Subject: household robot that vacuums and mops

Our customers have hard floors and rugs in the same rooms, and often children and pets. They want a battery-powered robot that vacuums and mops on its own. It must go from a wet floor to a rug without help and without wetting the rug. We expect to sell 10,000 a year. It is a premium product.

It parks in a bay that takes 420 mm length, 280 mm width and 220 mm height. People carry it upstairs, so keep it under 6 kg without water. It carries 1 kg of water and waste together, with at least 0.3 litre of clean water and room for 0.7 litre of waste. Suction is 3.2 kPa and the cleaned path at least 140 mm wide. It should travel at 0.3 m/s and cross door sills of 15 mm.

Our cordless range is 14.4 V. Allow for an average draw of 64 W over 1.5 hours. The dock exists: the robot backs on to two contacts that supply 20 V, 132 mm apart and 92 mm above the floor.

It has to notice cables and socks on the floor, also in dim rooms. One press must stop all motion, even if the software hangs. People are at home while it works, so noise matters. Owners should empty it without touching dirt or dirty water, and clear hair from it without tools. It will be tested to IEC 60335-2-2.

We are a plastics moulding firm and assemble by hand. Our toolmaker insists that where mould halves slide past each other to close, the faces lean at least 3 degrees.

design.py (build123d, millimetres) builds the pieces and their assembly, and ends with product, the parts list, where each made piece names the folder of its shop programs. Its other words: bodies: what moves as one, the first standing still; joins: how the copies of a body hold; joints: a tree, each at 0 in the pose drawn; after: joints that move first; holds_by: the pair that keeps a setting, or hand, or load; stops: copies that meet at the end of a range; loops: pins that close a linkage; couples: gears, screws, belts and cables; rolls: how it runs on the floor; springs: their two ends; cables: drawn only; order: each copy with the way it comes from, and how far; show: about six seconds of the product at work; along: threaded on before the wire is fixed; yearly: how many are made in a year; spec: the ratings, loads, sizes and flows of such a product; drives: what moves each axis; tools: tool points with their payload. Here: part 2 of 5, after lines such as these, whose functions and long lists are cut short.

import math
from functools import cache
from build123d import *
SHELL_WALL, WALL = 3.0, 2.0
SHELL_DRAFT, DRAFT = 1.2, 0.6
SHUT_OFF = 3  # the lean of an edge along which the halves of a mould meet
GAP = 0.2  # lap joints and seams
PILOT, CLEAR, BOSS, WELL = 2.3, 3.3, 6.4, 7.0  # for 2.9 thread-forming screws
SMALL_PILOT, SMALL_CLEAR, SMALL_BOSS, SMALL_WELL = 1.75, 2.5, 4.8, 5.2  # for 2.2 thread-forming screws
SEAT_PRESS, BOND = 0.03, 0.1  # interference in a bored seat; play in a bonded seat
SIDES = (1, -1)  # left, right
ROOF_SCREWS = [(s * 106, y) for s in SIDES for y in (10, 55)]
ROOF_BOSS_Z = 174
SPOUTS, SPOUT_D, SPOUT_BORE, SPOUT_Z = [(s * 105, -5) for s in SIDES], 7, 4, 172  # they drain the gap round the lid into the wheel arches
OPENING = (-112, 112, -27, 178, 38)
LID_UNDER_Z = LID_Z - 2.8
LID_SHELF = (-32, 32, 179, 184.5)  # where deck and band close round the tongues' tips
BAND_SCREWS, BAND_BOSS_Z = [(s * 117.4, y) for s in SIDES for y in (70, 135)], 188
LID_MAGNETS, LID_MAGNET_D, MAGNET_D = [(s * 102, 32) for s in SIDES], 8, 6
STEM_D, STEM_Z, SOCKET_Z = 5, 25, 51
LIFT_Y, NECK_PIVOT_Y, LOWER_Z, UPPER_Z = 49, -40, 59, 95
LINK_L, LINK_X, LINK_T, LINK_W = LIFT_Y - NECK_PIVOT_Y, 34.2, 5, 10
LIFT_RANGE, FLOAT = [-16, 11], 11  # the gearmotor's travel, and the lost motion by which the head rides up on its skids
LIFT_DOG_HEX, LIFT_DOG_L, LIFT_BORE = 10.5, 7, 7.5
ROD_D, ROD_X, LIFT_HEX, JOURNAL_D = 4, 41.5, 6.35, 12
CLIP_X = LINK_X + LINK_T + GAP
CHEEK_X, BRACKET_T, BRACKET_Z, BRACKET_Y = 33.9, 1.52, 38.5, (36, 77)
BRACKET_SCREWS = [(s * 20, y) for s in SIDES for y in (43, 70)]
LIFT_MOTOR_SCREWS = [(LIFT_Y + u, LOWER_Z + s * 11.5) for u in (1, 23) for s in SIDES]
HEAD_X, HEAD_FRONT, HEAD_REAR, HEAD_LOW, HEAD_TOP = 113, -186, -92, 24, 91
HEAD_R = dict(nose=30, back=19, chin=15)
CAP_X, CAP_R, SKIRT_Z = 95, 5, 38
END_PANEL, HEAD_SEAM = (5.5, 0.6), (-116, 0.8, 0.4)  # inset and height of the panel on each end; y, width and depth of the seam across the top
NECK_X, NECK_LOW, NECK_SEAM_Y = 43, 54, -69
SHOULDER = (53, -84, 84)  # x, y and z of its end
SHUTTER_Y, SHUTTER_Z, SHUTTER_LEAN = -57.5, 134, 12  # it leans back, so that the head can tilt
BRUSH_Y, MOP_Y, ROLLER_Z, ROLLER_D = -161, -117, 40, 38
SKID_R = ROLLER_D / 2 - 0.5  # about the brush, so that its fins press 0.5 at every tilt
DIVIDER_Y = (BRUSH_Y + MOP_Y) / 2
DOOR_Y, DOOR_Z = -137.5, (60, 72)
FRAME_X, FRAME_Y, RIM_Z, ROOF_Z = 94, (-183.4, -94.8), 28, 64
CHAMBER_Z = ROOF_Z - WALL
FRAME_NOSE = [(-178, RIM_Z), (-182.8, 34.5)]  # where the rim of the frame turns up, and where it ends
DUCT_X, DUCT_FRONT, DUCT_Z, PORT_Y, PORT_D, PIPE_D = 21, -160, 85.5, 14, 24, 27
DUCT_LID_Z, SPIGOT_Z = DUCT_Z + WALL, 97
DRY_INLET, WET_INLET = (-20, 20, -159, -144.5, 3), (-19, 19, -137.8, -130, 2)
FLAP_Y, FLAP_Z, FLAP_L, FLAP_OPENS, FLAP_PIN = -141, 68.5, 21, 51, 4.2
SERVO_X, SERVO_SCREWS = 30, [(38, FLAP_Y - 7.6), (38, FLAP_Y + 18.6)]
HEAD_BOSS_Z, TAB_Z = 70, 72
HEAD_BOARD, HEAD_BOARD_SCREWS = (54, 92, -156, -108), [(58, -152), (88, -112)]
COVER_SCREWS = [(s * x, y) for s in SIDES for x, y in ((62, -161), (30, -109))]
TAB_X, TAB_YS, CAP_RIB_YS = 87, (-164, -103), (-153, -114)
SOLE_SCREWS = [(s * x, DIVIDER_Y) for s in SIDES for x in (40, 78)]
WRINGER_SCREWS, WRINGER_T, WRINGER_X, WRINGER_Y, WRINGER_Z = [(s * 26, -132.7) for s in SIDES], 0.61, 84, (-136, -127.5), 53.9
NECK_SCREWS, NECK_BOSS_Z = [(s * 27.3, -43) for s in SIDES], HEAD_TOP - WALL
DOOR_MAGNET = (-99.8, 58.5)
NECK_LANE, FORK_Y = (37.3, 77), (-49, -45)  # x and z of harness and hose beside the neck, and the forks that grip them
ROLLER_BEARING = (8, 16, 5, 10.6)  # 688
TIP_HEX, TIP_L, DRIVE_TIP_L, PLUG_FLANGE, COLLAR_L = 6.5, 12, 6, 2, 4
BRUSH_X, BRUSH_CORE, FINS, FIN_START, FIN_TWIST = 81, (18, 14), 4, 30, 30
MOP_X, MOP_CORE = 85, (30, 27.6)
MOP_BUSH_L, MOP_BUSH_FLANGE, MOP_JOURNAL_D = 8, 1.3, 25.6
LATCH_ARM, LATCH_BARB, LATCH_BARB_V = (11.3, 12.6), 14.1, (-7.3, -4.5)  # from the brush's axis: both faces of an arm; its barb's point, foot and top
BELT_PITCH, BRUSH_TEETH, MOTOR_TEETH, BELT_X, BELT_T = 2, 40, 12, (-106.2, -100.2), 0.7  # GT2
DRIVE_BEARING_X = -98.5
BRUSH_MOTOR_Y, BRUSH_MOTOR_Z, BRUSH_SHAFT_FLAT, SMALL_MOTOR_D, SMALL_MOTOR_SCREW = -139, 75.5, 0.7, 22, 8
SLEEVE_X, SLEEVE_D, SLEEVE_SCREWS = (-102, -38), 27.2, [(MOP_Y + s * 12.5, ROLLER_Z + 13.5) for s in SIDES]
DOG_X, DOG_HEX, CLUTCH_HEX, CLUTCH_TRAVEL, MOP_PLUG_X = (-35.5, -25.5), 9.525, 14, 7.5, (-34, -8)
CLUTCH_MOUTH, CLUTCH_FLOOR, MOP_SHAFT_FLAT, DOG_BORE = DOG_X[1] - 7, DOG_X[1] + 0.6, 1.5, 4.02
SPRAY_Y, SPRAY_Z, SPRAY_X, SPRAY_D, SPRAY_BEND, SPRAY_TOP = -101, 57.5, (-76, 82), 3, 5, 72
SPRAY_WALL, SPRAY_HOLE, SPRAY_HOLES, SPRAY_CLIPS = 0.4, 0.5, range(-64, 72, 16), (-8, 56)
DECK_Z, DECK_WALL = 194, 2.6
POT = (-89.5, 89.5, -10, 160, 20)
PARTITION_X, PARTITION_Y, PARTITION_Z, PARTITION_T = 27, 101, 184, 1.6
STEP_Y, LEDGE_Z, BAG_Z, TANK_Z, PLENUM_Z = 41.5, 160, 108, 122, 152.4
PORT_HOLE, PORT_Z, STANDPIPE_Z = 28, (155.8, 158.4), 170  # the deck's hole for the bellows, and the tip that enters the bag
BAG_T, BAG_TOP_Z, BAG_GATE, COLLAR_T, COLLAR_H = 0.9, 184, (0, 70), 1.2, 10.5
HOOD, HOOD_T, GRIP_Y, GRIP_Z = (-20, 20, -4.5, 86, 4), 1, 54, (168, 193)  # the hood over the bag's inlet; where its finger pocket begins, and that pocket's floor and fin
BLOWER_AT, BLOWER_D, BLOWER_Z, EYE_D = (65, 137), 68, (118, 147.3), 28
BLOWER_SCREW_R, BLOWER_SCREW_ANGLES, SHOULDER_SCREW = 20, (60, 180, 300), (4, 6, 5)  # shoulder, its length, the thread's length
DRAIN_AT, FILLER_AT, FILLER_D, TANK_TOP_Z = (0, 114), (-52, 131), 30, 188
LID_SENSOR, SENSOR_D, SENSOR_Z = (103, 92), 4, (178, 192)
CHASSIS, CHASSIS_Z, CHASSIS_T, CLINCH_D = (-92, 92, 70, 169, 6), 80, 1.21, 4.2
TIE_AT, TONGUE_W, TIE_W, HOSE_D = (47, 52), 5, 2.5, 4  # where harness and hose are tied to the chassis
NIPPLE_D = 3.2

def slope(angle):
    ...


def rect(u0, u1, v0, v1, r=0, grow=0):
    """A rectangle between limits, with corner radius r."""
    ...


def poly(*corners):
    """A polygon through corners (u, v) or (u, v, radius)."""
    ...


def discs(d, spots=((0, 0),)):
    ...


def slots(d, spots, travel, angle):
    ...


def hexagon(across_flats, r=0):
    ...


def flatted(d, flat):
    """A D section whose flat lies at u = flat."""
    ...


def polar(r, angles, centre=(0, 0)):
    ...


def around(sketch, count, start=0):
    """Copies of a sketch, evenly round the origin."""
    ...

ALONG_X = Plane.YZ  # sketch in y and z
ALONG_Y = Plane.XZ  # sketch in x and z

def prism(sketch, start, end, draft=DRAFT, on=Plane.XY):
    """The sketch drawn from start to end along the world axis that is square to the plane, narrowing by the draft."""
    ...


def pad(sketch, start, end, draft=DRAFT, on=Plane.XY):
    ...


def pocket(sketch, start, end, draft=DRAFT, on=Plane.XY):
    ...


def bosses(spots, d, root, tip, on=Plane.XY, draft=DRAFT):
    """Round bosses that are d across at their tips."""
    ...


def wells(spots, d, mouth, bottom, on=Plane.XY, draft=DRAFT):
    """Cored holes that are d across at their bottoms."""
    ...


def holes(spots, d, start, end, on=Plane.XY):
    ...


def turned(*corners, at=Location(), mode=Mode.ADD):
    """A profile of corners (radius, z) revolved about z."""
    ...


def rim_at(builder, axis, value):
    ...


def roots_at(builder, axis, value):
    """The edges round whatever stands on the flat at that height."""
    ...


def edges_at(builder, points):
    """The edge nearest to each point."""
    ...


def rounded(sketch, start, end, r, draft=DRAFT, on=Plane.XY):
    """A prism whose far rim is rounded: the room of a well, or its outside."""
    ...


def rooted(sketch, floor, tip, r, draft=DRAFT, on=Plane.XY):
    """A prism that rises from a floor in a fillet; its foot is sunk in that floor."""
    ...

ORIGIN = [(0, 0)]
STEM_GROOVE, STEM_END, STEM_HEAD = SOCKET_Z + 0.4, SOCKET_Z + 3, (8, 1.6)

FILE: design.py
def make_caster_stem():
    r, (head, high) = STEM_D / 2, STEM_HEAD
    with BuildPart() as part:
        turned((0, STEM_Z - high), (head / 2, STEM_Z - high, 0.4), (head / 2, STEM_Z), (r, STEM_Z), (r, STEM_END - 0.4), (r - 0.4, STEM_END), (0, STEM_END))
        add(tube(head, 4, STEM_GROOVE, STEM_GROOVE + 0.75), mode=Mode.SUBTRACT)
    return part.part


# ================================================================ lift
def cheek_outline():
    """One side of the bracket, in y and z, from its base up."""
    (y0, y1), z = BRACKET_Y, LOWER_Z + 17
    return [(y0, BRACKET_Z), (y1, BRACKET_Z), (y1, z, 4), (LIFT_Y + 12, z, 4), (LIFT_Y + 7, UPPER_Z + 7, 6), (LIFT_Y - 7, UPPER_Z + 7, 6), (y0, z, 10)]


CHEEK_HOLES = [(JOURNAL_D + GAP, (LIFT_Y, LOWER_Z)), (ROD_D + 0.1, (LIFT_Y, UPPER_Z))] + [(3.4, spot) for spot in LIFT_MOTOR_SCREWS]


def make_lift_bracket():
    """A steel U that carries the gearmotor and the fixed pivots of cranks and top link."""
    x, t, z = CHEEK_X, BRACKET_T, BRACKET_Z
    with BuildPart() as part:
        pad(poly((-x, 110), (-x, z, 2 * t), (x, z, 2 * t), (x, 110), (x - t, 110), (x - t, z + t, t), (t - x, z + t, t), (t - x, 110)), *BRACKET_Y, 0, ALONG_Y)
        add(prism(poly(*cheek_outline()), -x - 1, x + 1, 0, ALONG_X), mode=Mode.INTERSECT)
        for d, spot in CHEEK_HOLES:
            holes([spot], d, -x, x, ALONG_X)
        holes(BRACKET_SCREWS, CLINCH_D, z, z + t)
    return part.part


CRANK_HEX, CRANK_JOURNAL_L = LIFT_HEX + 0.1, 2.2


def crank_body():
    """A lower link, an I beam from the fixed pivot along x, z outward, with a journal that runs in the bracket."""
    eye, half, web = JOURNAL_D + 2, LINK_W / 2 - 0.5, LINK_T / 2
    with BuildPart() as part:
        outline = discs(eye) + discs(LINK_W, [(LINK_L, 0)]) + poly((0, -eye / 2 + 1), (LINK_L, 1 - half), (LINK_L, half - 1), (0, eye / 2 - 1))
        groove = poly((eye / 2 + 0.5, 3.2 - eye / 2, 0.6), (LINK_L - 5.5, 2.8 - half, 0.6), (LINK_L - 5.5, half - 2.8, 0.6), (eye / 2 + 0.5, eye / 2 - 3.2, 0.6))
        for end in (0, LINK_T):
            pad(outline, web, end, 1)
            pocket(groove, end, (end + 2 * web) / 3 + (0.1 if end else -0.1), 1)
        holes([(LINK_L, 0)], ROD_D + 0.15, 0, LINK_T)
        pad(discs(JOURNAL_D), 0, -CRANK_JOURNAL_L, 0)
    return part.part


def make_crank():
    """Keyed on the lift shaft by a broached hexagon."""
    with BuildPart() as part:
        add(crank_body())
        pocket(hexagon(CRANK_HEX), -CRANK_JOURNAL_L, LINK_T, 0)
    return part.part


def make_lift_dog():
    """Keyed in the gearmotor's output. The lift shaft turns freely between its six teeth through FLOAT, so the head rests on the floor by its weight alone."""
    flat = rect(-3, 3, LIFT_HEX / 2, LIFT_HEX)
    tooth = (flat & Rot(0, 0, -FLOAT) * flat) - discs(LIFT_HEX + 0.25)
    with BuildPart() as part:
        pad(hexagon(LIFT_DOG_HEX), 0, LIFT_DOG_L, 0)
        pocket(discs(LIFT_BORE) - [Rot(0, 0, angle) * tooth for angle in range(0, 360, 60)], 0, LIFT_DOG_L, 0)
    return part.part


ROD_GROOVE, SHAFT_GROOVE, GROOVE_L = 3.2, 5, 0.7


def make_pivot_rod():
    r = ROD_D / 2
    with BuildPart() as part:
        turned((0, 0), (r, 0), (r, ROD_X - 0.3), (r - 0.3, ROD_X), (0, ROD_X))
        add(tube(ROD_D + 1, ROD_GROOVE, CLIP_X, CLIP_X + GROOVE_L), mode=Mode.SUBTRACT)
        mirror(about=Plane.XY)
    return part.part


SHAFT_END_D, SHAFT_END_X = 6.2, ROD_X + 0.5


def make_lift_shaft():
    r = SHAFT_END_D / 2
    with BuildPart() as part:
        pad(hexagon(LIFT_HEX), 0, CLIP_X, 0)
        turned((0, CLIP_X), (r, CLIP_X), (r, SHAFT_END_X - 0.4), (r - 0.4, SHAFT_END_X), (0, SHAFT_END_X))
        add(tube(SHAFT_END_D + 1, SHAFT_GROOVE, CLIP_X, CLIP_X + 0.75), mode=Mode.SUBTRACT)
        mirror(about=Plane.XY)
    return part.part


CLUTCH_SPRING, CLUTCH_SPRING_L = (8, 0.5), MOP_PLUG_X[1] - CLUTCH_FLOOR - 2 * WALL


def make_clutch_spring():
    outer, wire = CLUTCH_SPRING
    return tube(outer, outer - 2 * wire, 0, CLUTCH_SPRING_L)


# ================================================================ head
def head_section(inset=0, low=None):
    """The head seen from its end, in y and z. With low, it runs on down to that height."""
    front, rear, top = HEAD_FRONT + inset, HEAD_REAR - inset, HEAD_TOP - inset
    lean = lambda z: (z - SKIRT_Z) * slope(DRAFT)
    bottom, chin = (HEAD_LOW + inset, HEAD_R["chin"] - inset) if low is None else (low, 0)
    return poly((front + lean(bottom), bottom, chin), (rear - lean(bottom), bottom, chin), (rear - lean(top), top, HEAD_R["back"] - inset), (front + lean(top), top, HEAD_R["nose"] - inset))


def neck_section(inset=0, low=NECK_LOW):
    x, top = NECK_X - inset, HEAD_TOP - inset
    foot = x + (top - low) * slope(DRAFT)
    return poly((-foot, low), (foot, low), (x, top, 5 - inset), (-x, top, 5 - inset))


def shoulders(inset=0, low=NECK_LOW):
    """The rounded blocks beside the neck's root, over harness and hose."""
    x, y, z = (size - inset for size in SHOULDER)
    lean = (z - low) * slope(DRAFT)
    side = prism(poly((-110, low), (y + lean, low), (y, z, 9 - inset), (-110, z)), -60, 60, 0, ALONG_X)
    return side & prism(poly((-x - lean, low), (x + lean, low), (x, z), (-x, z)), -120, -70, 0, ALONG_Y)


def neck_end(y, way):
    """All behind (1) or before (-1) a leaning end of the neck cover, which is at y on top"""
    end = lambda z: (y + way * (HEAD_TOP - z) * slope(SHUT_OFF), z)
    return prism(poly(end(HEAD_LOW), end(HEAD_TOP + 1), (y + way * 100, HEAD_TOP + 1), (y + way * 100, HEAD_LOW)), -100, 100, 0, ALONG_X)


def make_head_cover():
    """The white hood over both rollers, running back into the neck."""
    x = CAP_X - GAP
    with BuildPart() as part:
        pad(head_section(0, SKIRT_Z), -x, x, 0, ALONG_X)
        add(prism(neck_section(), -115, 0, 0, ALONG_Y) - neck_end(NECK_SEAM_Y, 1))
        add(shoulders())
        fillet(edges_at(part, [(s * x, y, NECK_LOW + 10) for s in SIDES for x, y in ((NECK_X, SHOULDER[1]), (SHOULDER[0], HEAD_REAR))]), WALL / 2)
        pocket(head_section(WALL, HEAD_LOW), -HEAD_X, HEAD_X, 0, ALONG_X)
        pocket(neck_section(WALL, HEAD_LOW), -115, 0, 0, ALONG_Y)
        add(shoulders(WALL, HEAD_LOW), mode=Mode.SUBTRACT)
        fillet(edges_at(part, [(s * (SHOULDER[0] - WALL), SHOULDER[1] - WALL, NECK_LOW + 10) for s in SIDES]), WALL / 2)
        y, wide, deep = HEAD_SEAM
        pocket(rect(-HEAD_X, HEAD_X, y - wide / 2, y + wide / 2), HEAD_TOP, HEAD_TOP - deep, 20)
        add(prism(discs(SMALL_BOSS + 0.4, COVER_SCREWS), HEAD_TOP, HEAD_BOSS_Z) & prism(head_section(WALL / 2), -x, x, 0, ALONG_X))
        wells(COVER_SCREWS, SMALL_PILOT - 0.15, HEAD_BOSS_Z, HEAD_BOSS_Z + 14)
    return part.part


PANEL_X = HEAD_X + END_PANEL[1]


@cache
def cap_form(inset):
    with BuildPart() as part:
        pad(head_section(inset), CAP_X, HEAD_X - inset, DRAFT, ALONG_X)
        fillet(rim_at(part, Axis.X, HEAD_X - inset), CAP_R - inset)
        if not inset:
            pad(head_section(END_PANEL[0]), HEAD_X, PANEL_X, 20, ALONG_X)
    return part.part


def door_outline(grow=0):
    return poly((DOOR_Y - grow, 10), (-80, 10), (-80, DOOR_Z[1] + grow), (DOOR_Y - grow, DOOR_Z[0] + grow, 21 + grow))


def door_plug(grow=0):
    """The room of the mop's door; it narrows inward"""
    return prism(door_outline(grow), PANEL_X, CAP_X, SHUT_OFF, ALONG_X)


def cap_tab_holes():
    return prism(discs(SMALL_CLEAR, [(TAB_X, y) for y in TAB_YS]), TAB_Z - 1, TAB_Z + WALL + 1, 0)


def end_cap():
    with BuildPart() as part:
        add(cap_form(0))
        add(cap_form(WALL), mode=Mode.SUBTRACT)
        for y in TAB_YS:
            pad(rect(y - 4, y + 4, TAB_Z - 0.2, TAB_Z + WALL + 0.2), HEAD_X - 1, TAB_X - 4, DRAFT, ALONG_X)
        add(cap_tab_holes(), mode=Mode.SUBTRACT)
        # ribs whose tongues lie under the head cover
        ribs = prism(Sketch() + [rect(y - 0.8, y + 0.8, HEAD_TOP - 7, HEAD_TOP) for y in CAP_RIB_YS], HEAD_X, CAP_X - 2.7, DRAFT, ALONG_X)
        add(ribs & (cap_form(WALL / 2) + prism(head_section(WALL + GAP), CAP_X, CAP_X - 2.7, 0, ALONG_X)))
    return part.part


def latch_notch():
    return prism(rect(BRUSH_Y - LATCH_BARB, BRUSH_Y + LATCH_BARB, HEAD_LOW - 1, ROLLER_Z - 7, 0, 0.5), CAP_X, CAP_X + DRIVE_TIP_L + 1.5, SHUT_OFF + 0.5, ALONG_X)


def make_left_cap():
    """The head's left end, cut away for the mop's door."""
    with BuildPart() as part:
        add(end_cap())
        add(door_plug(0.3), mode=Mode.SUBTRACT)
        add(latch_notch(), mode=Mode.SUBTRACT)  # lets the brush latch pass
    return part.part


def make_right_cap():
    """The head's right end, over the belt."""
    with BuildPart() as part:
        add(end_cap())
        # a stop that keeps the brush pulley in its bearing
        bosses([(BRUSH_Y, ROLLER_Z)], 7, HEAD_X - 1, 0.8 - BELT_X[0], ALONG_X)
        wells([(BRUSH_Y, ROLLER_Z)], 4.4, 0.8 - BELT_X[0], HEAD_X - WALL, ALONG_X)
        mirror(about=Plane.YZ, mode=Mode.REPLACE)
    return part.part


def finger_notch():
    return prism(poly((MOP_Y - 14.5, HEAD_LOW - 3), (MOP_Y + 14.5, HEAD_LOW - 3), (MOP_Y + 9, HEAD_LOW + 4.5, 3), (MOP_Y - 9, HEAD_LOW + 4.5, 3)), HEAD_X, CAP_X, SHUT_OFF, ALONG_X)


def make_mop_door():
    """The corner of the head that pulls off with the mop roller; it carries the idler bearing and has a notch for a finger."""
    _, outside, width, _ = ROLLER_BEARING
    centre, root, floor, tip = [(MOP_Y, ROLLER_Z)], HEAD_X - 1, HEAD_X - WALL, MOP_X + PLUG_FLANGE + COLLAR_L
    with BuildPart() as part:
        add(cap_form(0))
        add(cap_form(WALL), mode=Mode.SUBTRACT)
        add(door_plug(), mode=Mode.INTERSECT)
        add(finger_notch(), mode=Mode.SUBTRACT)
        # spigot, bearing seat and magnet seat
        with BuildPart(mode=Mode.PRIVATE) as spigot:
            add(rooted(discs(ROLLER_D + 1.2, centre), floor, FRAME_X - WALL, 0.6, DRAFT, ALONG_X))
            add(rounded(discs(ROLLER_D - 2.4, centre), FRAME_X - WALL, floor, WALL / 2, DRAFT, ALONG_X), mode=Mode.SUBTRACT)
            pocket(rect(MOP_Y - 25, MOP_Y + 25, 10, ROLLER_Z - 8), FRAME_X - WALL, root, DRAFT, ALONG_X)
        add(spigot.part)
        add(rooted(discs(outside + 4.1, centre), floor, tip, WALL / 2, 1, ALONG_X))
        wells(centre, outside + BOND / 2, tip, tip + width, ALONG_X)
        add(rounded(discs(outside - 2, centre), tip + width, floor, WALL / 2, 1.2, ALONG_X), mode=Mode.SUBTRACT)
        add(prism(discs(8.6, [DOOR_MAGNET]), HEAD_X, FRAME_X + GAP, DRAFT, ALONG_X) & (cap_form(WALL / 2) + prism(head_section(WALL), FRAME_X, CAP_X, 0, ALONG_X)))
        wells([DOOR_MAGNET], MAGNET_D + BOND, FRAME_X, FRAME_X + 3, ALONG_X, 1)
        wells([DOOR_MAGNET], 4.4, FRAME_X + 3, root - 3, ALONG_X)
    return part.part


SHUTTER_BACK, SHUTTER_SHIFT = SHUTTER_Y + 2.2, (SHUTTER_Z - HEAD_TOP) * slope(SHUTTER_LEAN)
NECK_TAB_TOP = [(SHUTTER_BACK, HEAD_TOP + 0.15), (NECK_SCREWS[0][1] + 3, HEAD_TOP - 0.03)]  # y and z of its root and its end


def neck_cover_length():
    return neck_end(NECK_SEAM_Y + 2 * GAP, 1) & neck_end(SHUTTER_BACK, -1)


def make_neck_cover():
    """The neck's rear end, and the shutter that rises from it to close the recess at every height of the head."""
    front, back, root = SHUTTER_Y, SHUTTER_BACK, HEAD_TOP - 6
    side = poly((front - 0.1, root), (back - (HEAD_TOP - root) * slope(SHUT_OFF), root), (back, HEAD_TOP), (back + SHUTTER_SHIFT, SHUTTER_Z), (front + SHUTTER_SHIFT, SHUTTER_Z), (front, HEAD_TOP))
    face = poly((-NECK_X, root), (NECK_X, root), (NECK_X - 0.6, SHUTTER_Z, 4), (0.6 - NECK_X, SHUTTER_Z, 4))
    blend = poly((front - 5, HEAD_TOP - 0.5), (front + 1, HEAD_TOP - 0.5), *polar(6, [90 - SHUTTER_LEAN], (front, HEAD_TOP)), (front, HEAD_TOP, 5), (front - 5, HEAD_TOP))
    with BuildPart() as part:
        add(prism(neck_section(), NECK_SEAM_Y, back, 0, ALONG_Y) & neck_cover_length())
        add(prism(side, -NECK_X, NECK_X, 0, ALONG_X) & prism(face, NECK_SEAM_Y, 0, 0, ALONG_Y))
        pad(blend, 5 - NECK_X, NECK_X - 5, 0, ALONG_X)
        pocket(neck_section(WALL, HEAD_LOW), NECK_SEAM_Y, back, 0, ALONG_Y)
        (x, y), _ = NECK_SCREWS  # the tab on the frame's bosses
        pad(poly((back - 0.5, NECK_BOSS_Z), (y + 3, NECK_BOSS_Z), *NECK_TAB_TOP[::-1]), -x - 3, x + 3, 0, ALONG_X)
        fillet(edges_at(part, [(0, *NECK_TAB_TOP[0])]), WALL / 2)
        holes(NECK_SCREWS, SMALL_CLEAR, NECK_BOSS_Z, HEAD_TOP + 1)
    return part.part


def duct_plan(grow=0):
    front, rear, x = DUCT_FRONT - grow, PORT_Y + PORT_D / 2 + 0.5 + grow, DUCT_X + grow
    return poly((-x, front, 4 + grow), (x, front, 4 + grow), (x, rear, 14 + grow), (-x, rear, 14 + grow))


def flap_notch(grow=0):
    r = FLAP_PIN / 2 + GAP + grow
    return poly((FLAP_Y - r, FLAP_Z - r, r - 0.05), (FLAP_Y + r, FLAP_Z - r, r - 0.05), (FLAP_Y + r + 0.3, DUCT_Z + 1), (FLAP_Y - r - 0.3, DUCT_Z + 1))


BRUSH_MOTOR_SCREWS = [(BRUSH_MOTOR_Y + s * SMALL_MOTOR_SCREW, BRUSH_MOTOR_Z) for s in SIDES]
BELT_TAKE_UP, BELT_ANGLE = 1, math.degrees(math.atan2(BRUSH_MOTOR_Z - ROLLER_Z, BRUSH_MOTOR_Y - BRUSH_Y))
NECK_PIVOTS = [(NECK_PIVOT_Y, LOWER_Z), (NECK_PIVOT_Y, UPPER_Z)]


def frame_side_holes(side):
    """What the side cores form in one end wall and one cheek of the head frame."""
    with BuildPart() as part:
        pad(discs(ROD_D + 0.1, NECK_PIVOTS), side * (CHEEK_X - 3.5), side * CHEEK_X, 0, ALONG_X)
        if side > 0:
            pad(discs(ROLLER_D + 1.2, [(MOP_Y, ROLLER_Z)]) & rect(-150, -80, RIM_Z, 70), FRAME_X - 2.6, FRAME_X, 0, ALONG_X)
            pad(discs(MAGNET_D + BOND, [DOOR_MAGNET]), FRAME_X - 3, FRAME_X, 0, ALONG_X)
            mouth, notch, (foot, top) = LATCH_BARB - 0.7, LATCH_BARB + 0.3, LATCH_BARB_V  # the ledges on which the latch's barbs stand
            pad(Pos(BRUSH_Y, ROLLER_Z) * (rect(-mouth, mouth, RIM_Z - ROLLER_Z, foot) + rect(-notch, notch, foot - GAP, top + 1)), FRAME_X - 2.6, FRAME_X, 0, ALONG_X)
        else:
            pad(discs(ROLLER_BEARING[1] + BOND, [(BRUSH_Y, ROLLER_Z)]), DRIVE_BEARING_X, DRIVE_BEARING_X + ROLLER_BEARING[2], 0, ALONG_X)
            pad(discs(13, [(BRUSH_Y, ROLLER_Z)]), DRIVE_BEARING_X, 2.6 - FRAME_X, 0, ALONG_X)
            pad(discs(SLEEVE_D + GAP, [(MOP_Y, ROLLER_Z)]) & rect(-150, -80, RIM_Z, 70), -FRAME_X, 2.6 - FRAME_X, 0, ALONG_X)
            pad(discs(SMALL_PILOT, SLEEVE_SCREWS), SLEEVE_X[0] + WALL, 0.5 - FRAME_X, 0, ALONG_X)
            for d, spots in ((6.2, [(BRUSH_MOTOR_Y, BRUSH_MOTOR_Z)]), (2.2, BRUSH_MOTOR_SCREWS)):  # slots, to tension the belt
                pad(slots(d, spots, BELT_TAKE_UP, BELT_ANGLE), -FRAME_X, WALL - FRAME_X, 0, ALONG_X)
    return part.part

def make_head_frame():
    """Two roller chambers that open downward, the duct on their roof, and the neck with the cheeks for the lift"""
    front, rear = FRAME_Y
    lean = (CHAMBER_Z - RIM_Z) * slope(DRAFT)
    with BuildPart() as part:
        pad(poly((front - 0.1, RIM_Z), (rear - lean, RIM_Z), (rear, ROOF_Z), (front + 0.3, ROOF_Z, 20)), -FRAME_X, FRAME_X, 0, ALONG_X)
        ends = prism(poly((1.8 - FRAME_X, RIM_Z), (FRAME_X - 1.8, RIM_Z), (FRAME_X - 1.8 - lean, CHAMBER_Z), (1.8 + lean - FRAME_X, CHAMBER_Z)), -190, -90, 0, ALONG_Y)
        brush = poly((front + 1.9, RIM_Z), (DIVIDER_Y - 0.7, RIM_Z), (DIVIDER_Y - 0.7 - lean, CHAMBER_Z, 1), (front + 2.3, CHAMBER_Z, 18))
        mop = poly((DIVIDER_Y + 0.7, RIM_Z), (rear - lean - 1.5, RIM_Z), (rear - 2 * lean - 1.5, CHAMBER_Z, 1), (DIVIDER_Y + 0.7 + lean, CHAMBER_Z, 1))
        with BuildPart(mode=Mode.PRIVATE) as chambers:
            add(prism(brush + mop, -FRAME_X, FRAME_X, 0, ALONG_X) & ends)
            end_walls = chambers.faces().filter_by(lambda face: abs(face.center().X) > FRAME_X - 4)
            fillet(end_walls.edges().filter_by_position(Axis.Z, RIM_Z + 1, ROOF_Z), 0.9)
        add(chambers.part, mode=Mode.SUBTRACT)
        (y0, z0), (y1, z1) = FRAME_NOSE
        pocket(poly((y0, z0), (y1, z1), (-190, z1), (-190, 20), (y0, 20)), -FRAME_X, FRAME_X, 0, ALONG_X)
        # neck floor, side walls and cheeks
        cheek_y, cross_y = NECK_PIVOT_Y - 7, NECK_SCREWS[0][1]
        pad(rect(-CHEEK_X, CHEEK_X, rear - 1, cross_y + 3), CHAMBER_Z, ROOF_Z, 0)
        pad(duct_plan(2.2) & rect(-30, 30, rear - 1, 50), CHAMBER_Z, ROOF_Z, 0)
        wall = poly((rear - 1, CHAMBER_Z), (cheek_y - 8, CHAMBER_Z), (cheek_y + 1, LOWER_Z - 5.5, 5), (NECK_PIVOT_Y + 6, LOWER_Z - 5.5, 5.4), (NECK_PIVOT_Y + 6, UPPER_Z + 6, 5.9),
                    (NECK_PIVOT_Y - 6, UPPER_Z + 6, 5.9), (cheek_y - 3, 80, 8), (cheek_y - 14, 72, 8), (rear - 1, 72))
        for s in SIDES:
            across = poly((s * CHEEK_X, 50), (s * (CHEEK_X - 2.45), 50), (s * (CHEEK_X - 2.6), CHAMBER_Z + 1), (s * (CHEEK_X - 2.15), 105), (s * CHEEK_X, 105))
            add(prism(wall, s * 30, s * CHEEK_X, 0, ALONG_X) & prism(across, -100, -30, 0, ALONG_Y))
            for k in SIDES:
                prong = rect(*FORK_Y, *sorted((NECK_LANE[1] + k * (HOSE_D / 2 - 0.2), NECK_LANE[1] + k * (HOSE_D / 2 + 1.6))))
                pad(prong, s * (CHEEK_X - 1), s * (NECK_LANE[0] + 2.8), DRAFT, ALONG_X)
        pad(rect(1 - CHEEK_X, CHEEK_X - 1, cross_y - 1, cross_y + 1), ROOF_Z, 84)
        bosses(NECK_SCREWS, SMALL_BOSS - 0.4, ROOF_Z, NECK_BOSS_Z)
        wells(NECK_SCREWS, SMALL_PILOT - 0.1, NECK_BOSS_Z, NECK_BOSS_Z - 9)
        wells(NECK_SCREWS, SMALL_PILOT + 0.15, CHAMBER_Z, NECK_BOSS_Z - 11)
        # duct, both inlets, and the flap's seat and notches
        pad(duct_plan(2.2), ROOF_Z - 0.5, DUCT_Z)
        add(rounded(duct_plan(0.2), DUCT_Z, ROOF_Z, WALL / 2), mode=Mode.SUBTRACT)
        roots = [(s * x, rear + 20, ROOF_Z) for s in SIDES for x in (DUCT_X + 2.2, CHEEK_X - 2.6)] + [(0, rear, CHAMBER_Z)]
        fillet(edges_at(part, roots), 0.8)
        pad(rect(-DUCT_X - 0.5, DUCT_X + 0.5, FLAP_Y - 1, WET_INLET[3] + 2), ROOF_Z - 0.5, FLAP_Z - 1, 0)
        pocket(rect(*DRY_INLET) + rect(*WET_INLET), CHAMBER_Z - 2, FLAP_Z, 0)
        pocket(flap_notch(), -DUCT_X - 3, DUCT_X + 3, 0, ALONG_X)
        # upright of the brush motor, bearing boss, and the bosses of mop motor and door magnet
        y, z = BRUSH_MOTOR_Y, BRUSH_MOTOR_Z
        pad(poly((y - 15, ROOF_Z - 1), (y + 15, ROOF_Z - 1), (y + 12, z + 7, 6), (y - 12, z + 7, 6)), -FRAME_X, WALL - FRAME_X, 0, ALONG_X)
        add(rooted(discs(ROLLER_BEARING[1] + 4.1, [(BRUSH_Y, ROLLER_Z)]), -FRAME_X, DRIVE_BEARING_X, WALL / 2, DRAFT, ALONG_X))
        bosses(SLEEVE_SCREWS, SMALL_BOSS, 0.5 - FRAME_X, SLEEVE_X[0] + WALL, ALONG_X)
        pad(rect(FRAME_X - 4.2, FRAME_X - 1, DOOR_MAGNET[0] - 4.2, rear - 1), CHAMBER_Z + 0.5, DOOR_MAGNET[1] - 4.2)
        add([frame_side_holes(1), frame_side_holes(-1)], mode=Mode.SUBTRACT)
        pocket(poly((BRUSH_Y - 10.3, 20), (BRUSH_Y + 10.3, 20), (BRUSH_Y + 10.1, ROLLER_Z + 10.1, 10), (BRUSH_Y - 10.1, ROLLER_Z + 10.1, 10)), FRAME_X - 3, FRAME_X, 0, ALONG_X)
        # bosses on the roof
        tabs = [(s * TAB_X, y) for s in SIDES for y in TAB_YS]
        for spots, tip in ((HEAD_BOARD_SCREWS + SERVO_SCREWS, HEAD_BOSS_Z), (tabs, TAB_Z)):
            bosses(spots, SMALL_BOSS, ROOF_Z - 1, tip)
            holes(spots, SMALL_PILOT, tip, ROOF_Z - 0.5)
        bosses(WRINGER_SCREWS, SMALL_BOSS - 0.4, ROOF_Z - 1, HEAD_BOSS_Z)
        holes(WRINGER_SCREWS, SMALL_PILOT, CHAMBER_Z, HEAD_BOSS_Z - 1.2)
        bosses(COVER_SCREWS, SMALL_WELL + 3.2, ROOF_Z - 1, HEAD_BOSS_Z)
        wells(COVER_SCREWS, SMALL_WELL, CHAMBER_Z - 1, HEAD_BOSS_Z - WALL)
        holes(COVER_SCREWS, SMALL_CLEAR, ROOF_Z, HEAD_BOSS_Z)
        # bosses of the sole in the divider, clips and hole of the distributor
        bosses(SOLE_SCREWS, SMALL_BOSS - 0.6, CHAMBER_Z + 0.5, RIM_Z)
        wells(SOLE_SCREWS, SMALL_PILOT - 0.1, RIM_Z, RIM_Z + 10)
        wells(SOLE_SCREWS, SMALL_PILOT + 0.15, ROOF_Z, RIM_Z + 17)
        r = SPRAY_D / 2
        for x in SPRAY_CLIPS:
            clip = rect(SPRAY_Y - 3, rear - 1, SPRAY_Z - 1.2, CHAMBER_Z + 0.5) - discs(2 * r, [(SPRAY_Y, SPRAY_Z)]) - rect(SPRAY_Y - r, SPRAY_Y + r, 50, SPRAY_Z)
            pad(clip, x - 0.8, x + 0.8, 0, ALONG_X)
        inlet = [(SPRAY_X[0], SPRAY_Y)]
        bosses(inlet, SPRAY_D + 3.4, ROOF_Z - 1, ROOF_Z + 1.5)
        holes(inlet, SPRAY_D + 0.06, CHAMBER_Z, SPRAY_TOP)
        holes(inlet, SPRAY_D + 0.6, CHAMBER_Z - 0.5, SPRAY_Z + SPRAY_BEND)
    return part.part


def make_duct_lid():
    """Welded on the duct; it shuts the flap's pivots in and carries the spigot of the bellows"""
    with BuildPart() as part:
        pad(duct_plan(2), DUCT_Z, DUCT_LID_Z, 0)
        pad((duct_plan(0) - duct_plan(-1.2)) & rect(-30, 30, FLAP_Y + FLAP_L + 4, PORT_Y - 10), DUCT_Z + 0.5, DUCT_Z - 1.5, 0)
        r = FLAP_PIN / 2
        for s in SIDES:
            pad(rect(*sorted((s * (DUCT_X + 0.2), s * (DUCT_X + 2))), FLAP_Y - r - GAP, FLAP_Y + r + GAP), DUCT_Z + 0.5, FLAP_Z + r + GAP)
        bosses([(0, PORT_Y)], PIPE_D - 0.2, DUCT_LID_Z, SPIGOT_Z)
        wells([(0, PORT_Y)], PORT_D - 0.2, DUCT_Z, SPIGOT_Z)
    return part.part


def make_flap():
    """About its pivot, which lies along x. Flat, it covers the wet inlet; raised, it shuts the dry way"""
    r = FLAP_PIN / 2
    with BuildPart() as part:
        pad(discs(FLAP_PIN), -DUCT_X - 2.2, SERVO_X - 1.5, 0, ALONG_X)
        pocket(rect(-r, r, 1, r) + rect(-r, r, -r, -1), DUCT_X + 3.5, SERVO_X, 0, ALONG_X)
        pad(rect(0.4 - DUCT_X, DUCT_X - 0.4, 0, FLAP_L), -1, 0.8, 0)
    return part.part


def skid(half, top, inset=0):
    """A runner under the brush's axis, in y and z from it."""
    with BuildSketch(mode=Mode.PRIVATE) as sketch:
        Circle(SKID_R - inset)
        add(rect(inset - half, half - inset, -ROLLER_D, top), mode=Mode.INTERSECT)
    return sketch.sketch


def make_sole_plate():
    """A bar between the rollers, with a rib that keeps grit off the mop and cups that sink its screws, and a shoe with the right skid. The brush passes it."""
    under, rib, shoe, toe = RIM_Z - WALL, RIM_Z - 4.7, -BRUSH_X - 3.4, FRAME_NOSE[0][0]
    front, rear, end = DIVIDER_Y - 2.6, DIVIDER_Y + 6, BRUSH_X + 1.5
    with BuildPart() as part:
        pad(poly((-FRAME_X, toe, 2), (shoe, toe, 2), (shoe, front, 1), (end, front, 1), (end, rear, 1), (-FRAME_X, rear, 2)), RIM_Z, under)
        pad(rect(1 - FRAME_X, SOLE_SCREWS[1][0], DIVIDER_Y - 0.7, DIVIDER_Y + 0.7), under + 0.5, rib)
        bosses(SOLE_SCREWS, SMALL_WELL + 2.2, RIM_Z, rib)
        wells(SOLE_SCREWS, SMALL_WELL, rib, under)
        holes(SOLE_SCREWS, SMALL_CLEAR, under, RIM_Z)
        for inset, top, mode in ((0, under, Mode.ADD), (WALL, RIM_Z, Mode.SUBTRACT)):
            runner = prism(Pos(BRUSH_Y, ROLLER_Z) * skid(SKID_R - 3, top - ROLLER_Z, inset), -FRAME_X, shoe, 0, ALONG_X)
            add(runner & prism(rect(0.2 - FRAME_X, shoe - 0.2, toe, front, 0, -inset), top, 20, 2), mode=mode)
    return part.part


def make_brush_latch():
    """About the brush's axis: the idler bearing's cup, the left skid, and two arms that snap into the end wall. Pinched by their tabs they let go, and the brush swings down and slides off its drive tip."""
    _, outside, width, _ = ROLLER_BEARING
    start, seat, wall = BRUSH_X + PLUG_FLANGE + 0.5, BRUSH_X + PLUG_FLANGE + COLLAR_L, FRAME_X - WALL - 0.3
    (inner, outer), (foot, top), root, low = LATCH_ARM, LATCH_BARB_V, (5.5, 7.3), -14.5
    tabs = {1: [(15.5, low), (15.5, low + 1.5)], -1: [(13.6, low), (19, -9.4), (19, -7.4), (13.1, low + 1.5)]}
    with BuildPart() as part:
        bosses(ORIGIN, 19.9, start, FRAME_X + 1, ALONG_X)
        for s, tab in tabs.items():
            arm = [(6, root[0]), (inner, root[0], 0.8), (inner, low), *tab, (outer, low + 1.5), (outer, root[1], 2), (6, root[1])]
            barb = [(inner, foot), (LATCH_BARB, foot), (LATCH_BARB, foot + 0.6), (outer, top), (inner, top)]
            pad(poly(*[(s * u, *rest) for u, *rest in arm]), start, wall, DRAFT, ALONG_X)
            pad(poly(*[(s * u, v) for u, v in barb]), start, FRAME_X, DRAFT, ALONG_X)
        pad(skid(9, -3), start, wall, DRAFT, ALONG_X)
        pocket(skid(9, -3, 1.6) - discs(20.4), wall, start, DRAFT, ALONG_X)
        wells(ORIGIN, outside + 0.3, start, seat, ALONG_X)
        wells(ORIGIN, outside + BOND / 2, seat, seat + width, ALONG_X)
        wells(ORIGIN, outside - 2.5, seat, FRAME_X - 0.8, ALONG_X)
    return part.part


def make_wringer():
    """A steel angle under the roof whose edge presses the mop's pile and sheds the water toward the wet inlet"""
    (y0, y1), t = WRINGER_Y, WRINGER_T
    with BuildPart() as part:
        pad(poly((y0, CHAMBER_Z), (y1, CHAMBER_Z, 2 * t), (y1, WRINGER_Z), (y1 - t, WRINGER_Z), (y1 - t, CHAMBER_Z - t, t), (y0, CHAMBER_Z - t)), -WRINGER_X, WRINGER_X, 0, ALONG_X)
        pocket(rect(WET_INLET[0], WET_INLET[1], y0 - 3, WET_INLET[3], WET_INLET[4]), CHAMBER_Z - 1, CHAMBER_Z, 0)
        holes(WRINGER_SCREWS, SMALL_CLEAR, CHAMBER_Z - 1, CHAMBER_Z)
    return part.part


def make_distributor():
    """A pierced tube along the mop, fed from above at one end and plugged at the other"""
    x0, x1 = SPRAY_X
    with BuildPart() as part:
        with BuildLine(Plane.XZ.offset(-SPRAY_Y)):
            FilletPolyline((x0, SPRAY_TOP), (x0, SPRAY_Z), (x1, SPRAY_Z), radius=SPRAY_BEND)
        with BuildSketch(Plane((x0, SPRAY_Y, SPRAY_TOP))):
            Circle(SPRAY_D / 2)
            Circle(SPRAY_D / 2 - SPRAY_WALL, mode=Mode.SUBTRACT)
        sweep()
        holes([(x, SPRAY_Y) for x in SPRAY_HOLES], SPRAY_HOLE, SPRAY_Z, SPRAY_Z - SPRAY_D)
    return part.part


# ---------------------------------------------------------------- rollers, about their axes, z along x
def tube(outside, inside, start, end):
    with BuildPart() as part:
        pad(discs(outside) - discs(inside), start, end, 0)
    return part.part


def make_brush_core():
    return tube(*BRUSH_CORE, -BRUSH_X, BRUSH_X)


def make_brush_fins():
    """A rubber sleeve whose fins form chevrons that sweep dirt toward the inlet."""
    r = BRUSH_CORE[0] / 2
    fin = poly((r + 0.5, -1.2), (ROLLER_D / 2 - 0.05, -0.7), (ROLLER_D / 2 - 0.05, 0.7), (r + 0.5, 1.2))
    with BuildPart() as part:
        add(tube(2 * r + 3, 2 * r, 0, BRUSH_X))
        blade = Solid.extrude_linear_with_rotation(fin.face(), (0, 0, 0), (0, 0, BRUSH_X), FIN_TWIST)
        for k in range(FINS):
            add(Rot(0, 0, FIN_START + 360 * k / FINS) * blade)
        mirror(about=Plane.XY)
    return part.part


def make_brush_plug():
    """A flange against hair, with the hexagon socket for drive tip or stub."""
    with BuildPart() as part:
        pad(discs(25), 0, PLUG_FLANGE, 0)
        pad(discs(BRUSH_CORE[1] - 0.04), 0, PLUG_FLANGE - TIP_L)
        pocket(hexagon(TIP_HEX + 0.2), PLUG_FLANGE, PLUG_FLANGE - TIP_L)
    return part.part


def make_roller_stub():
    """The idler end of either roller: hexagon tip, collar, and a journal that is bonded in a 688 bearing. The mop's only plugs into its roller."""
    bore, _, width, _ = ROLLER_BEARING
    with BuildPart() as part:
        seat = (bore - BOND / 2) / 2
        turned((0, 0), (5, 0), (4.95, COLLAR_L), (seat, COLLAR_L), (seat, COLLAR_L + width - 0.4), (bore / 2 - 0.4, COLLAR_L + width), (0, COLLAR_L + width))
        pad(hexagon(TIP_HEX + GAP - BOND), 0, -TIP_L)
        wells(ORIGIN, 3, COLLAR_L + width, 1.5 - TIP_L)
    return part.part


def pulley_d(teeth):
    """Over the teeth of a GT2 pulley."""
    return teeth * BELT_PITCH / math.pi - 0.51


def pulley_section(teeth):
    r = pulley_d(teeth) / 2
    return discs(2 * r) - around(rect(r - 0.76, r + 1, -0.56, 0.56, 0.55), teeth)


def make_brush_pulley():
    """The large pulley, whose shaft is bonded in a 688 bearing and ends in the brush's drive tip, tapered so that the brush can swing down. z is -x."""
    bore, _, width, _ = ROLLER_BEARING
    tip, seat, belt, r = BRUSH_X + PLUG_FLANGE + 0.4, -DRIVE_BEARING_X, -BELT_X[1], pulley_d(BRUSH_TEETH) / 2
    journal, hub = (bore - BOND / 2) / 2, (bore + 1) / 2
    with BuildPart() as part:
        turned((0, tip), (bore / 2 - 0.24, tip), (bore / 2 - 0.1, seat - width), (journal, seat - width + 0.3), (journal, seat), (5, seat), (5.2, seat + 0.5),
               (r + 0.8, seat + 0.5), (r + 0.8, belt - GAP), (0, belt - GAP))
        pad(pulley_section(BRUSH_TEETH), belt - GAP, 0.3 - BELT_X[0], 0)
        turned((hub, belt + 0.8, 1), (r - 2.5, belt + 0.8, 1), (r - 2.4, 1 - BELT_X[0]), (hub - 0.1, 1 - BELT_X[0]), mode=Mode.SUBTRACT)
        pad(hexagon(TIP_HEX), tip, tip - DRIVE_TIP_L, 3.5)
        wells(ORIGIN, 2.8, 0.3 - BELT_X[0], tip - DRIVE_TIP_L)
    return part.part


def make_motor_pulley():
    """The small pulley, bonded on the brush motor's 2 mm D shaft. z is -x."""
    with BuildPart() as part:
        pad(pulley_section(MOTOR_TEETH), GAP - BELT_X[0], -BELT_X[1] - 1, 0)
        pad(discs(pulley_d(MOTOR_TEETH) + 3), GAP - BELT_X[0], 1.2 - BELT_X[0], 0)
        pocket(flatted(2.06, BRUSH_SHAFT_FLAT + 0.03), -BELT_X[1] - 1, 1.2 - BELT_X[0], 0)
    return part.part


def make_mop_core():
    return tube(*MOP_CORE, -MOP_X, MOP_X)


def make_mop_pile():
    """A microfibre blank wrapped round the core, with a butt seam."""
    with BuildPart() as part:
        add(tube(ROLLER_D, MOP_CORE[0], -MOP_X, MOP_X))
        pocket(poly((0, 0), *polar(ROLLER_D, (-0.5, 0.5))), -MOP_X, MOP_X, 0)
    return part.part


def make_mop_end_plug():
    with BuildPart() as part:
        pad(discs(34), 0, PLUG_FLANGE, 0)
        pad(discs(MOP_CORE[1] - 0.04), 0, PLUG_FLANGE - TIP_L)
        add(rounded(discs(MOP_CORE[1] - 3.8), PLUG_FLANGE - TIP_L, 0, WALL / 2), mode=Mode.SUBTRACT)
        add(rooted(discs(TIP_HEX + 4.7), 0, PLUG_FLANGE - TIP_L, WALL / 2))
        pocket(hexagon(TIP_HEX + 0.2), PLUG_FLANGE, PLUG_FLANGE - TIP_L)
    return part.part


def make_mop_bush():
    """Bonded in the core's open end, it runs on the motor sleeve; it is renewed with the roller."""
    outer, bore, face = (MOP_CORE[1] - BOND) / 2, MOP_JOURNAL_D / 2 + 0.12, -MOP_BUSH_FLANGE
    with BuildPart() as part:
        turned((bore + 0.4, face), (16, face), (16, 0), (outer, 0), (outer, MOP_BUSH_L - 0.8), (outer - 0.2, MOP_BUSH_L), (bore - MOP_BUSH_L * slope(DRAFT), MOP_BUSH_L), (bore, face + 0.6))
    return part.part


def make_mop_drive_plug():
    """Cemented deep in the core; the clutch slides in its hexagon."""
    mouth, back = MOP_PLUG_X
    with BuildPart() as part:
        pad(discs(MOP_CORE[1] - 0.04), back, back - 12)
        add(rounded(discs(MOP_CORE[1] - 3.8), back - 12, back - WALL, 0.8), mode=Mode.SUBTRACT)
        add(rooted(hexagon(CLUTCH_HEX + 4.4, 3), back - WALL, mouth, 0.7))
        pocket(hexagon(CLUTCH_HEX + 0.6, 1), mouth, back - WALL)
        holes(ORIGIN, 4.9, back - WALL, back)
    return part.part


def make_mop_clutch():
    """Sprung toward the motor until its washer meets the plug, it snaps over the dog as soon as that turns."""
    back, end = CLUTCH_FLOOR + WALL, MOP_PLUG_X[1]
    with BuildPart() as part:
        pad(hexagon(CLUTCH_HEX + 0.1), CLUTCH_MOUTH, back)
        pocket(hexagon(DOG_HEX + 0.45), CLUTCH_MOUTH, CLUTCH_FLOOR)
        bosses(ORIGIN, 6.4, back, end - WALL - CLUTCH_TRAVEL)  # guides the spring and ends the travel
        bosses(ORIGIN, 4.2, back, end)
        wells(ORIGIN, SMALL_PILOT - 0.1, end, end - 11)
        wells(ORIGIN, 3.2, CLUTCH_FLOOR, end - 11)
    return part.part


def make_mop_dog():
    """Hexagon bar; a set screw bears on the flat of the motor's shaft."""
    with BuildPart() as part:
        pad(hexagon(DOG_HEX), *DOG_X, 0)
        holes(ORIGIN, DOG_BORE, *DOG_X)
        holes([(0, sum(DOG_X) / 2)], 2.5, 0, DOG_HEX, ALONG_Y)
    return part.part


def make_motor_sleeve():
    """Holds the mop motor inside the roller; the roller's bush runs on its root."""
    root, tip = SLEEVE_X
    ears = [(y - MOP_Y, z - ROLLER_Z) for y, z in SLEEVE_SCREWS]
    r, bore, journal = SLEEVE_D / 2, SMALL_MOTOR_D / 2 + 0.1, MOP_JOURNAL_D / 2
    shoulder = -MOP_X - MOP_BUSH_FLANGE - 0.4
    with BuildPart() as part:
        turned((bore + 0.6, root), (r + 0.1, root), (r - 0.08, shoulder), (journal + 0.02, shoulder), (journal - 0.45, tip - 1), (journal - 1, tip), (4, tip), (4, tip - WALL), (bore, tip - WALL))
        u, v = ears[0]
        pad(poly((-12, 0), (12, 0), (u + 4.5, v + 3.6, 3.5), (-u - 4.5, v + 3.6, 3.5)) - discs(SLEEVE_D - 1), root, root + WALL, 0)
        holes(ears, SMALL_CLEAR, root, root + WALL)
        holes(polar(SMALL_MOTOR_SCREW, (0, 180)), 2.3, tip - WALL, tip)
    return part.part


# ================================================================ deck, air and water
def room_outline(which, grow=0, inner_r=DECK_WALL):
    """The plan of the bag's, the tank's or the outlet's well at the top of the deck."""
    x0, x1, y0, y1, r = POT
    x0, x1, y0, y1, r = x0 - grow, x1 + grow, y0 - grow, y1 + grow, r + grow
    half = PARTITION_T / 2 - grow
    if which == "bag":
        return poly((x0, y0, r), (x1, y0, r), (x1, PARTITION_Y - half, inner_r), (x0, PARTITION_Y - half, inner_r))
    if which == "tank":
        return poly((x0, PARTITION_Y + half, inner_r), (PARTITION_X - half, PARTITION_Y + half, inner_r), (PARTITION_X - half, y1, inner_r), (x0, y1, r))
    return poly((PARTITION_X + half, PARTITION_Y + half, inner_r), (x1, PARTITION_Y + half, inner_r), (x1, y1, r), (PARTITION_X + half, y1, inner_r))


def ledge(grow=0, draft=DRAFT, r=2):
    """The room under the bag's inlet, where the bellows stands."""
    y, z = STEP_Y + grow, LEDGE_Z + grow
    return prism(poly((-30, 90), (y + (z - 90) * slope(draft), 90), (y, z, r + grow), (-30, z)), -100, 100, 0, ALONG_X)


DECK_R = DECK_WALL / 2  # round the floors of the wells
BLOWER_SCREWS = polar(BLOWER_SCREW_R, BLOWER_SCREW_ANGLES, BLOWER_AT)
DRAIN_CUP_D, DRAIN_CUP_Z, NIPPLE_Z = 10.5, TANK_Z - 7, TANK_Z - 16.5


def bag_well(grow):
    """The bag's well with its ledge, and with grow the wall round it."""
    with BuildPart() as part:
        pad(room_outline("bag", grow, DECK_WALL + grow), DECK_Z, BAG_Z - grow)
        add(ledge(-grow, DRAFT, DECK_R + DECK_WALL), mode=Mode.SUBTRACT)
        fillet([*part.edges(Select.NEW), *rim_at(part, Axis.Z, BAG_Z - grow)], DECK_R + grow)
    return part.part


def ear_wedge(y):
    """An ear of the deck seen from the side; it narrows downward."""
    low = BAND_BOSS_Z - WALL
    top = 3.8 + (DECK_Z - low) * slope(5)
    return prism(poly((y - 3.8, low), (y + 3.8, low), (y + top, DECK_Z), (y - top, DECK_Z)), -150, 150, 0, ALONG_X)


def make_deck():
    """The black tray under the lid, with wells for bag, tank and blower inlet."""
    under, (x0, x1, _, y1, r) = DECK_Z - WALL, POT
    with BuildPart() as part:
        add(bag_well(DECK_WALL))
        for end, corner, floor in ((PARTITION_X - PARTITION_T / 2, DECK_WALL, TANK_Z), (x1, r, PLENUM_Z)):
            plan = poly((x0 - DECK_WALL, 70), (end + DECK_WALL, 70), (end + DECK_WALL, y1 + DECK_WALL, corner + DECK_WALL), (x0 - DECK_WALL, y1 + DECK_WALL, r + DECK_WALL))
            add(rounded(plan, DECK_Z, floor - DECK_WALL, DECK_R + DECK_WALL))
        for x, floor in ((BLOWER_AT[0], PLENUM_Z), (FILLER_AT[0], TANK_Z)):  # where these floors meet the bag's well
            fillet(edges_at(part, [(x, PARTITION_Y + 1, floor - DECK_WALL)]), DECK_R)
        pad(rect(*OPENING, WALL), under, DECK_Z, 0)
        fillet(roots_at(part, Axis.Z, under), WALL / 2)
        add(bag_well(0), mode=Mode.SUBTRACT)
        add(rounded(room_outline("tank"), DECK_Z, TANK_Z, DECK_R), mode=Mode.SUBTRACT)
        add(rounded(room_outline("outlet"), DECK_Z, PLENUM_Z, 1), mode=Mode.SUBTRACT)
        pocket(rect(*POT), DECK_Z, PARTITION_Z)
        holes([BAG_GATE], 8, BAG_Z, BAG_Z - 0.4)  # clears the bag's sprue mark
        # sunk hole into which the bellows buttons
        bosses([(0, PORT_Y)], PORT_HOLE + 9, LEDGE_Z - 1, PORT_Z[0])
        holes([(0, PORT_Y)], PORT_HOLE + 4.4, LEDGE_Z, PORT_Z[1])
        holes([(0, PORT_Y)], PORT_HOLE, *PORT_Z)
        pocket(discs(PORT_HOLE + 2, [(0, PORT_Y)]), PORT_Z[0], PORT_Z[0] + 1.2, 45)
        # outlet to the blower, and ribs under the filter
        holes([BLOWER_AT], EYE_D, PLENUM_Z, PLENUM_Z - DECK_WALL)
        holes(BLOWER_SCREWS, SHOULDER_SCREW[0] + 0.5, PLENUM_Z, PLENUM_Z - DECK_WALL)
        pad(rect(PARTITION_X + 6, 84, 108, 109.6) + rect(PARTITION_X + 6, PARTITION_X + 7.6, 114, 154) + rect(85, 86.6, 114, 142), PLENUM_Z - 0.5, PLENUM_Z + 4)
        # the tank's socket and the hose's nipple
        add(rooted(discs(DRAIN_CUP_D + 3.75, [DRAIN_AT]), TANK_Z - DECK_WALL, DRAIN_CUP_Z - WALL, WALL / 2))
        bosses([DRAIN_AT], NIPPLE_D, DRAIN_CUP_Z - 1, NIPPLE_Z)
        add(rounded(discs(DRAIN_CUP_D + 0.15, [DRAIN_AT]), TANK_Z, DRAIN_CUP_Z, 0.9), mode=Mode.SUBTRACT)
        pocket(discs(DRAIN_CUP_D + 1.6, [DRAIN_AT]), TANK_Z, TANK_Z - 2.4, 20)
        holes([DRAIN_AT], 1.6, DRAIN_CUP_Z, NIPPLE_Z)
        # bosses to the shell, seats of the magnets and of the lid sensor
        for spot in ROOF_SCREWS:
            add(rooted(discs(BOSS, [spot]), under, ROOF_BOSS_Z, 0.8))
        wells(ROOF_SCREWS, PILOT - 0.2, ROOF_BOSS_Z, under)
        bosses(LID_MAGNETS, LID_MAGNET_D + 3, under + 0.5, DECK_Z - 4.5)
        holes(LID_MAGNETS, LID_MAGNET_D + BOND, DECK_Z, LID_UNDER_Z - 6)  # the lid's magnets rest on the deck's
        bosses([LID_SENSOR], SENSOR_D + 3, under + 0.5, under - 6)
        holes([LID_SENSOR], SENSOR_D + 0.05, under - 6, SENSOR_Z[1])
        # spouts that drain the gap round the lid
        bosses(SPOUTS, SPOUT_D, under + 0.5, SPOUT_Z)
        wells(SPOUTS, SPOUT_BORE, DECK_Z, SPOUT_Z)
        # ears for the band
        for x, y in BAND_SCREWS:
            s, edge = math.copysign(1, x), OPENING[1] + WALL
            ear = poly((s * (edge - 2.2), under + 0.5), (s * edge, under + 0.5), (s * (edge + 0.1), BAND_BOSS_Z), (s * (abs(x) + 2.6), BAND_BOSS_Z), (s * (abs(x) + 2.6), BAND_BOSS_Z - WALL), (s * (edge - 2.1), BAND_BOSS_Z - WALL))
            add(prism(ear, y - 5, y + 5, 0, ALONG_Y) & ear_wedge(y))
        holes(BAND_SCREWS, SMALL_CLEAR, BAND_BOSS_Z, BAND_BOSS_Z - WALL)
        # a shelf under the band, which keeps spills in where the lid's tongues lie
        pad(rect(*LID_SHELF), DECK_Z, under, 0)
    return part.part


SEAL_T = 4.5
SEAL_RINGS = (5, 1)


def make_lid_seal():
    """Foam under the lid, squeezed on the deck round the wells."""
    with BuildPart() as part:
        pad(rect(*POT, SEAL_RINGS[0]) - rect(*POT, SEAL_RINGS[1]), LID_UNDER_Z - SEAL_T, LID_UNDER_Z, 0)
    return part.part


BELLOWS_Z, BELLOWS_T, CUFF_BORE, CUFF_TIE_Z = (DUCT_LID_Z, PORT_Z[0]), 1.4, 0.96 * PIPE_D, DUCT_LID_Z + 3
FOLDS, FOLD_CORNERS, FOLD_R = 9, (12, 19), 0.6  # close, deep folds, which the head's own weight stretches to the floor


def bellows_bore(grow=0):
    """The inside of the bellows, and with grow its outside."""
    cuff, pipe, (inner, outer) = CUFF_BORE / 2, PORT_D / 2 + 0.4, FOLD_CORNERS
    start, end = SPIGOT_Z + 1, PORT_Z[0] - 2.5
    pitch = (end - start) / FOLDS
    folds = [(outer if k % 2 else inner, start + k * pitch / 2, FOLD_R) for k in range(1, 2 * FOLDS)]
    line = [(cuff, DUCT_LID_Z), (cuff, start), *folds, (pipe, end, FOLD_R), (pipe, STANDPIPE_Z)]
    with BuildPart() as part:
        turned((0, DUCT_LID_Z), *[(r + grow, *rest) for r, *rest in line], (0, STANDPIPE_Z))
    return part.part


def make_bellows():
    """About the port. Its foot is stretched over the duct's spigot; its top buttons into the deck, pulled up from above, and seals in the bag's collar."""
    r, (low, high) = PORT_HOLE / 2, PORT_Z
    with BuildPart() as part:
        add(bellows_bore(BELLOWS_T))
        turned((0, low - 1.5), (r + 3, low - 1.5), (r + 3, low), (r + 0.2, low), (r + 0.2, high), (r + 1.6, high), (r - 0.4, LEDGE_Z), (0, LEDGE_Z))
        turned((r, STANDPIPE_Z - 3.5), (r, STANDPIPE_Z), (r - 1, STANDPIPE_Z), mode=Mode.SUBTRACT)  # lead-in for the collar
        add(bellows_bore(), mode=Mode.SUBTRACT)
    return part.part


BAG_INSET, BAG_DRAFT = 2.6, 1.2


@cache
def bag_form(inset):
    with BuildPart() as part:
        pad(room_outline("bag", -BAG_INSET - inset, 9 - inset), BAG_TOP_Z, BAG_Z + inset, BAG_DRAFT)
        fillet(rim_at(part, Axis.Z, BAG_Z + inset), 5 - inset)
        add(ledge(COLLAR_T + inset, BAG_DRAFT), mode=Mode.SUBTRACT)
    return part.part


def bag_rim():
    return room_outline("bag", -0.4, 11)


def make_bag_bottom():
    """The watertight tray of the bag, with a nose over the inlet."""
    with BuildPart() as part:
        add(bag_form(0))
        pad(bag_rim(), BAG_TOP_Z - BAG_T, BAG_TOP_Z, 0)
        add(bag_form(BAG_T), mode=Mode.SUBTRACT)
        holes([(0, PORT_Y)], PIPE_D + 7.4, LEDGE_Z, LEDGE_Z + 4)
    return part.part


def grip_pocket(grow=0):
    """The finger pocket of the bag's hood, from above."""
    x0, x1, _, y1, r = HOOD
    return rect(x0 + 3, x1 - 3, GRIP_Y, y1 - 3, r - 1, grow)


def make_bag_top():
    """Porous nonwoven of HEPA grade, through which the air leaves."""
    with BuildPart() as part:
        pad(bag_rim() - grip_pocket(0.5), BAG_TOP_Z, BAG_TOP_Z + 1, 0)
    return part.part


def make_bag_hood():
    """Welded on the bag's nose and under its top. It keeps the jet off the filter and leads it back to the finger pocket, whose wall throws it down on the pad; the bag is lifted by the pocket's fin."""
    x0, x1, y0, _, r = HOOD
    under, foot, (floor, tip) = BAG_TOP_Z - HOOD_T, LEDGE_Z + COLLAR_T + BAG_T, GRIP_Z
    with BuildPart() as part:
        pad(rect(*HOOD), BAG_TOP_Z, under, 0)
        pad(rect(x0, x1, y0, STEP_Y - 2, r), under, foot)
        pocket(rect(x0 + HOOD_T + 0.3, x1 - HOOD_T - 0.3, y0 + HOOD_T + 0.3, STEP_Y + 4, r - HOOD_T), foot, under)
        pad(grip_pocket(HOOD_T), under, floor - HOOD_T)
        pocket(grip_pocket(), BAG_TOP_Z, floor)
        pad(rect(-0.85, 0.85, GRIP_Y + 3, HOOD[3] - 6), floor - 0.5, tip)
    return part.part


def make_absorbent_pad():
    """A pad with gelling grains on the bag's floor."""
    with BuildPart() as part:
        pad(rect(-72, 72, 50, 89, 8), BAG_Z + BAG_T, BAG_Z + BAG_T + 8, 0)
    return part.part


def make_bag_collar():
    """Welded into the bag; its funnel finds the top of the bellows, and its neck squeezes it."""
    r = PIPE_D / 2
    with BuildPart() as part:
        turned((r + 2.5, 0), (r + 7, 0), (r + 7, COLLAR_T), (r + 3.4, COLLAR_T), (r + 1.5, 4.6), (r + 1.4, COLLAR_H), (r, COLLAR_H), (r + 0.1, 4))
    return part.part


def make_bag_flap():
    """A film on the collar's rim, sealed along its front edge. The air bends it up; at rest it shuts the bag."""
    with BuildPart() as part:
        pad(discs(PIPE_D + 2.8), 0, 0.2, 0)
    return part.part


TANK_INSET = 1.2
SEAL_GROOVE_D, SEAL_GROOVE_Z = 8.2, (DRAIN_CUP_Z + 1.5, DRAIN_CUP_Z + 3.6)  # for an O-ring 8 x 1.5


def make_tank():
    """The clean-water tank; its spigot, with the O-ring in a groove, drops into the deck's socket."""
    with BuildPart() as part:
        pad(room_outline("tank", -TANK_INSET, 6), TANK_TOP_Z, TANK_Z)
        fillet(rim_at(part, Axis.Z, TANK_Z), 3)
        with BuildPart(mode=Mode.PRIVATE) as water:
            pad(room_outline("tank", -TANK_INSET - WALL, 4), TANK_TOP_Z, TANK_Z + WALL)
            fillet(rim_at(water, Axis.Z, TANK_Z + WALL), 1)
        add(water.part, mode=Mode.SUBTRACT)
        land, groove, tip, (low, high) = DRAIN_CUP_D / 2 - GAP, SEAL_GROOVE_D / 2, DRAIN_CUP_Z + 0.3, SEAL_GROOVE_Z
        turned((0, tip), (land - 0.5, tip), (land, tip + 0.6), (land, low), (groove, low), (groove, high), (land, high), (land, TANK_Z + 1), (0, TANK_Z + 1), at=Pos(*DRAIN_AT))
        holes([DRAIN_AT], 5.7, TANK_Z + WALL, DRAIN_CUP_Z + 3.5)
        holes([DRAIN_AT], 4, TANK_Z, DRAIN_CUP_Z)
    return part.part
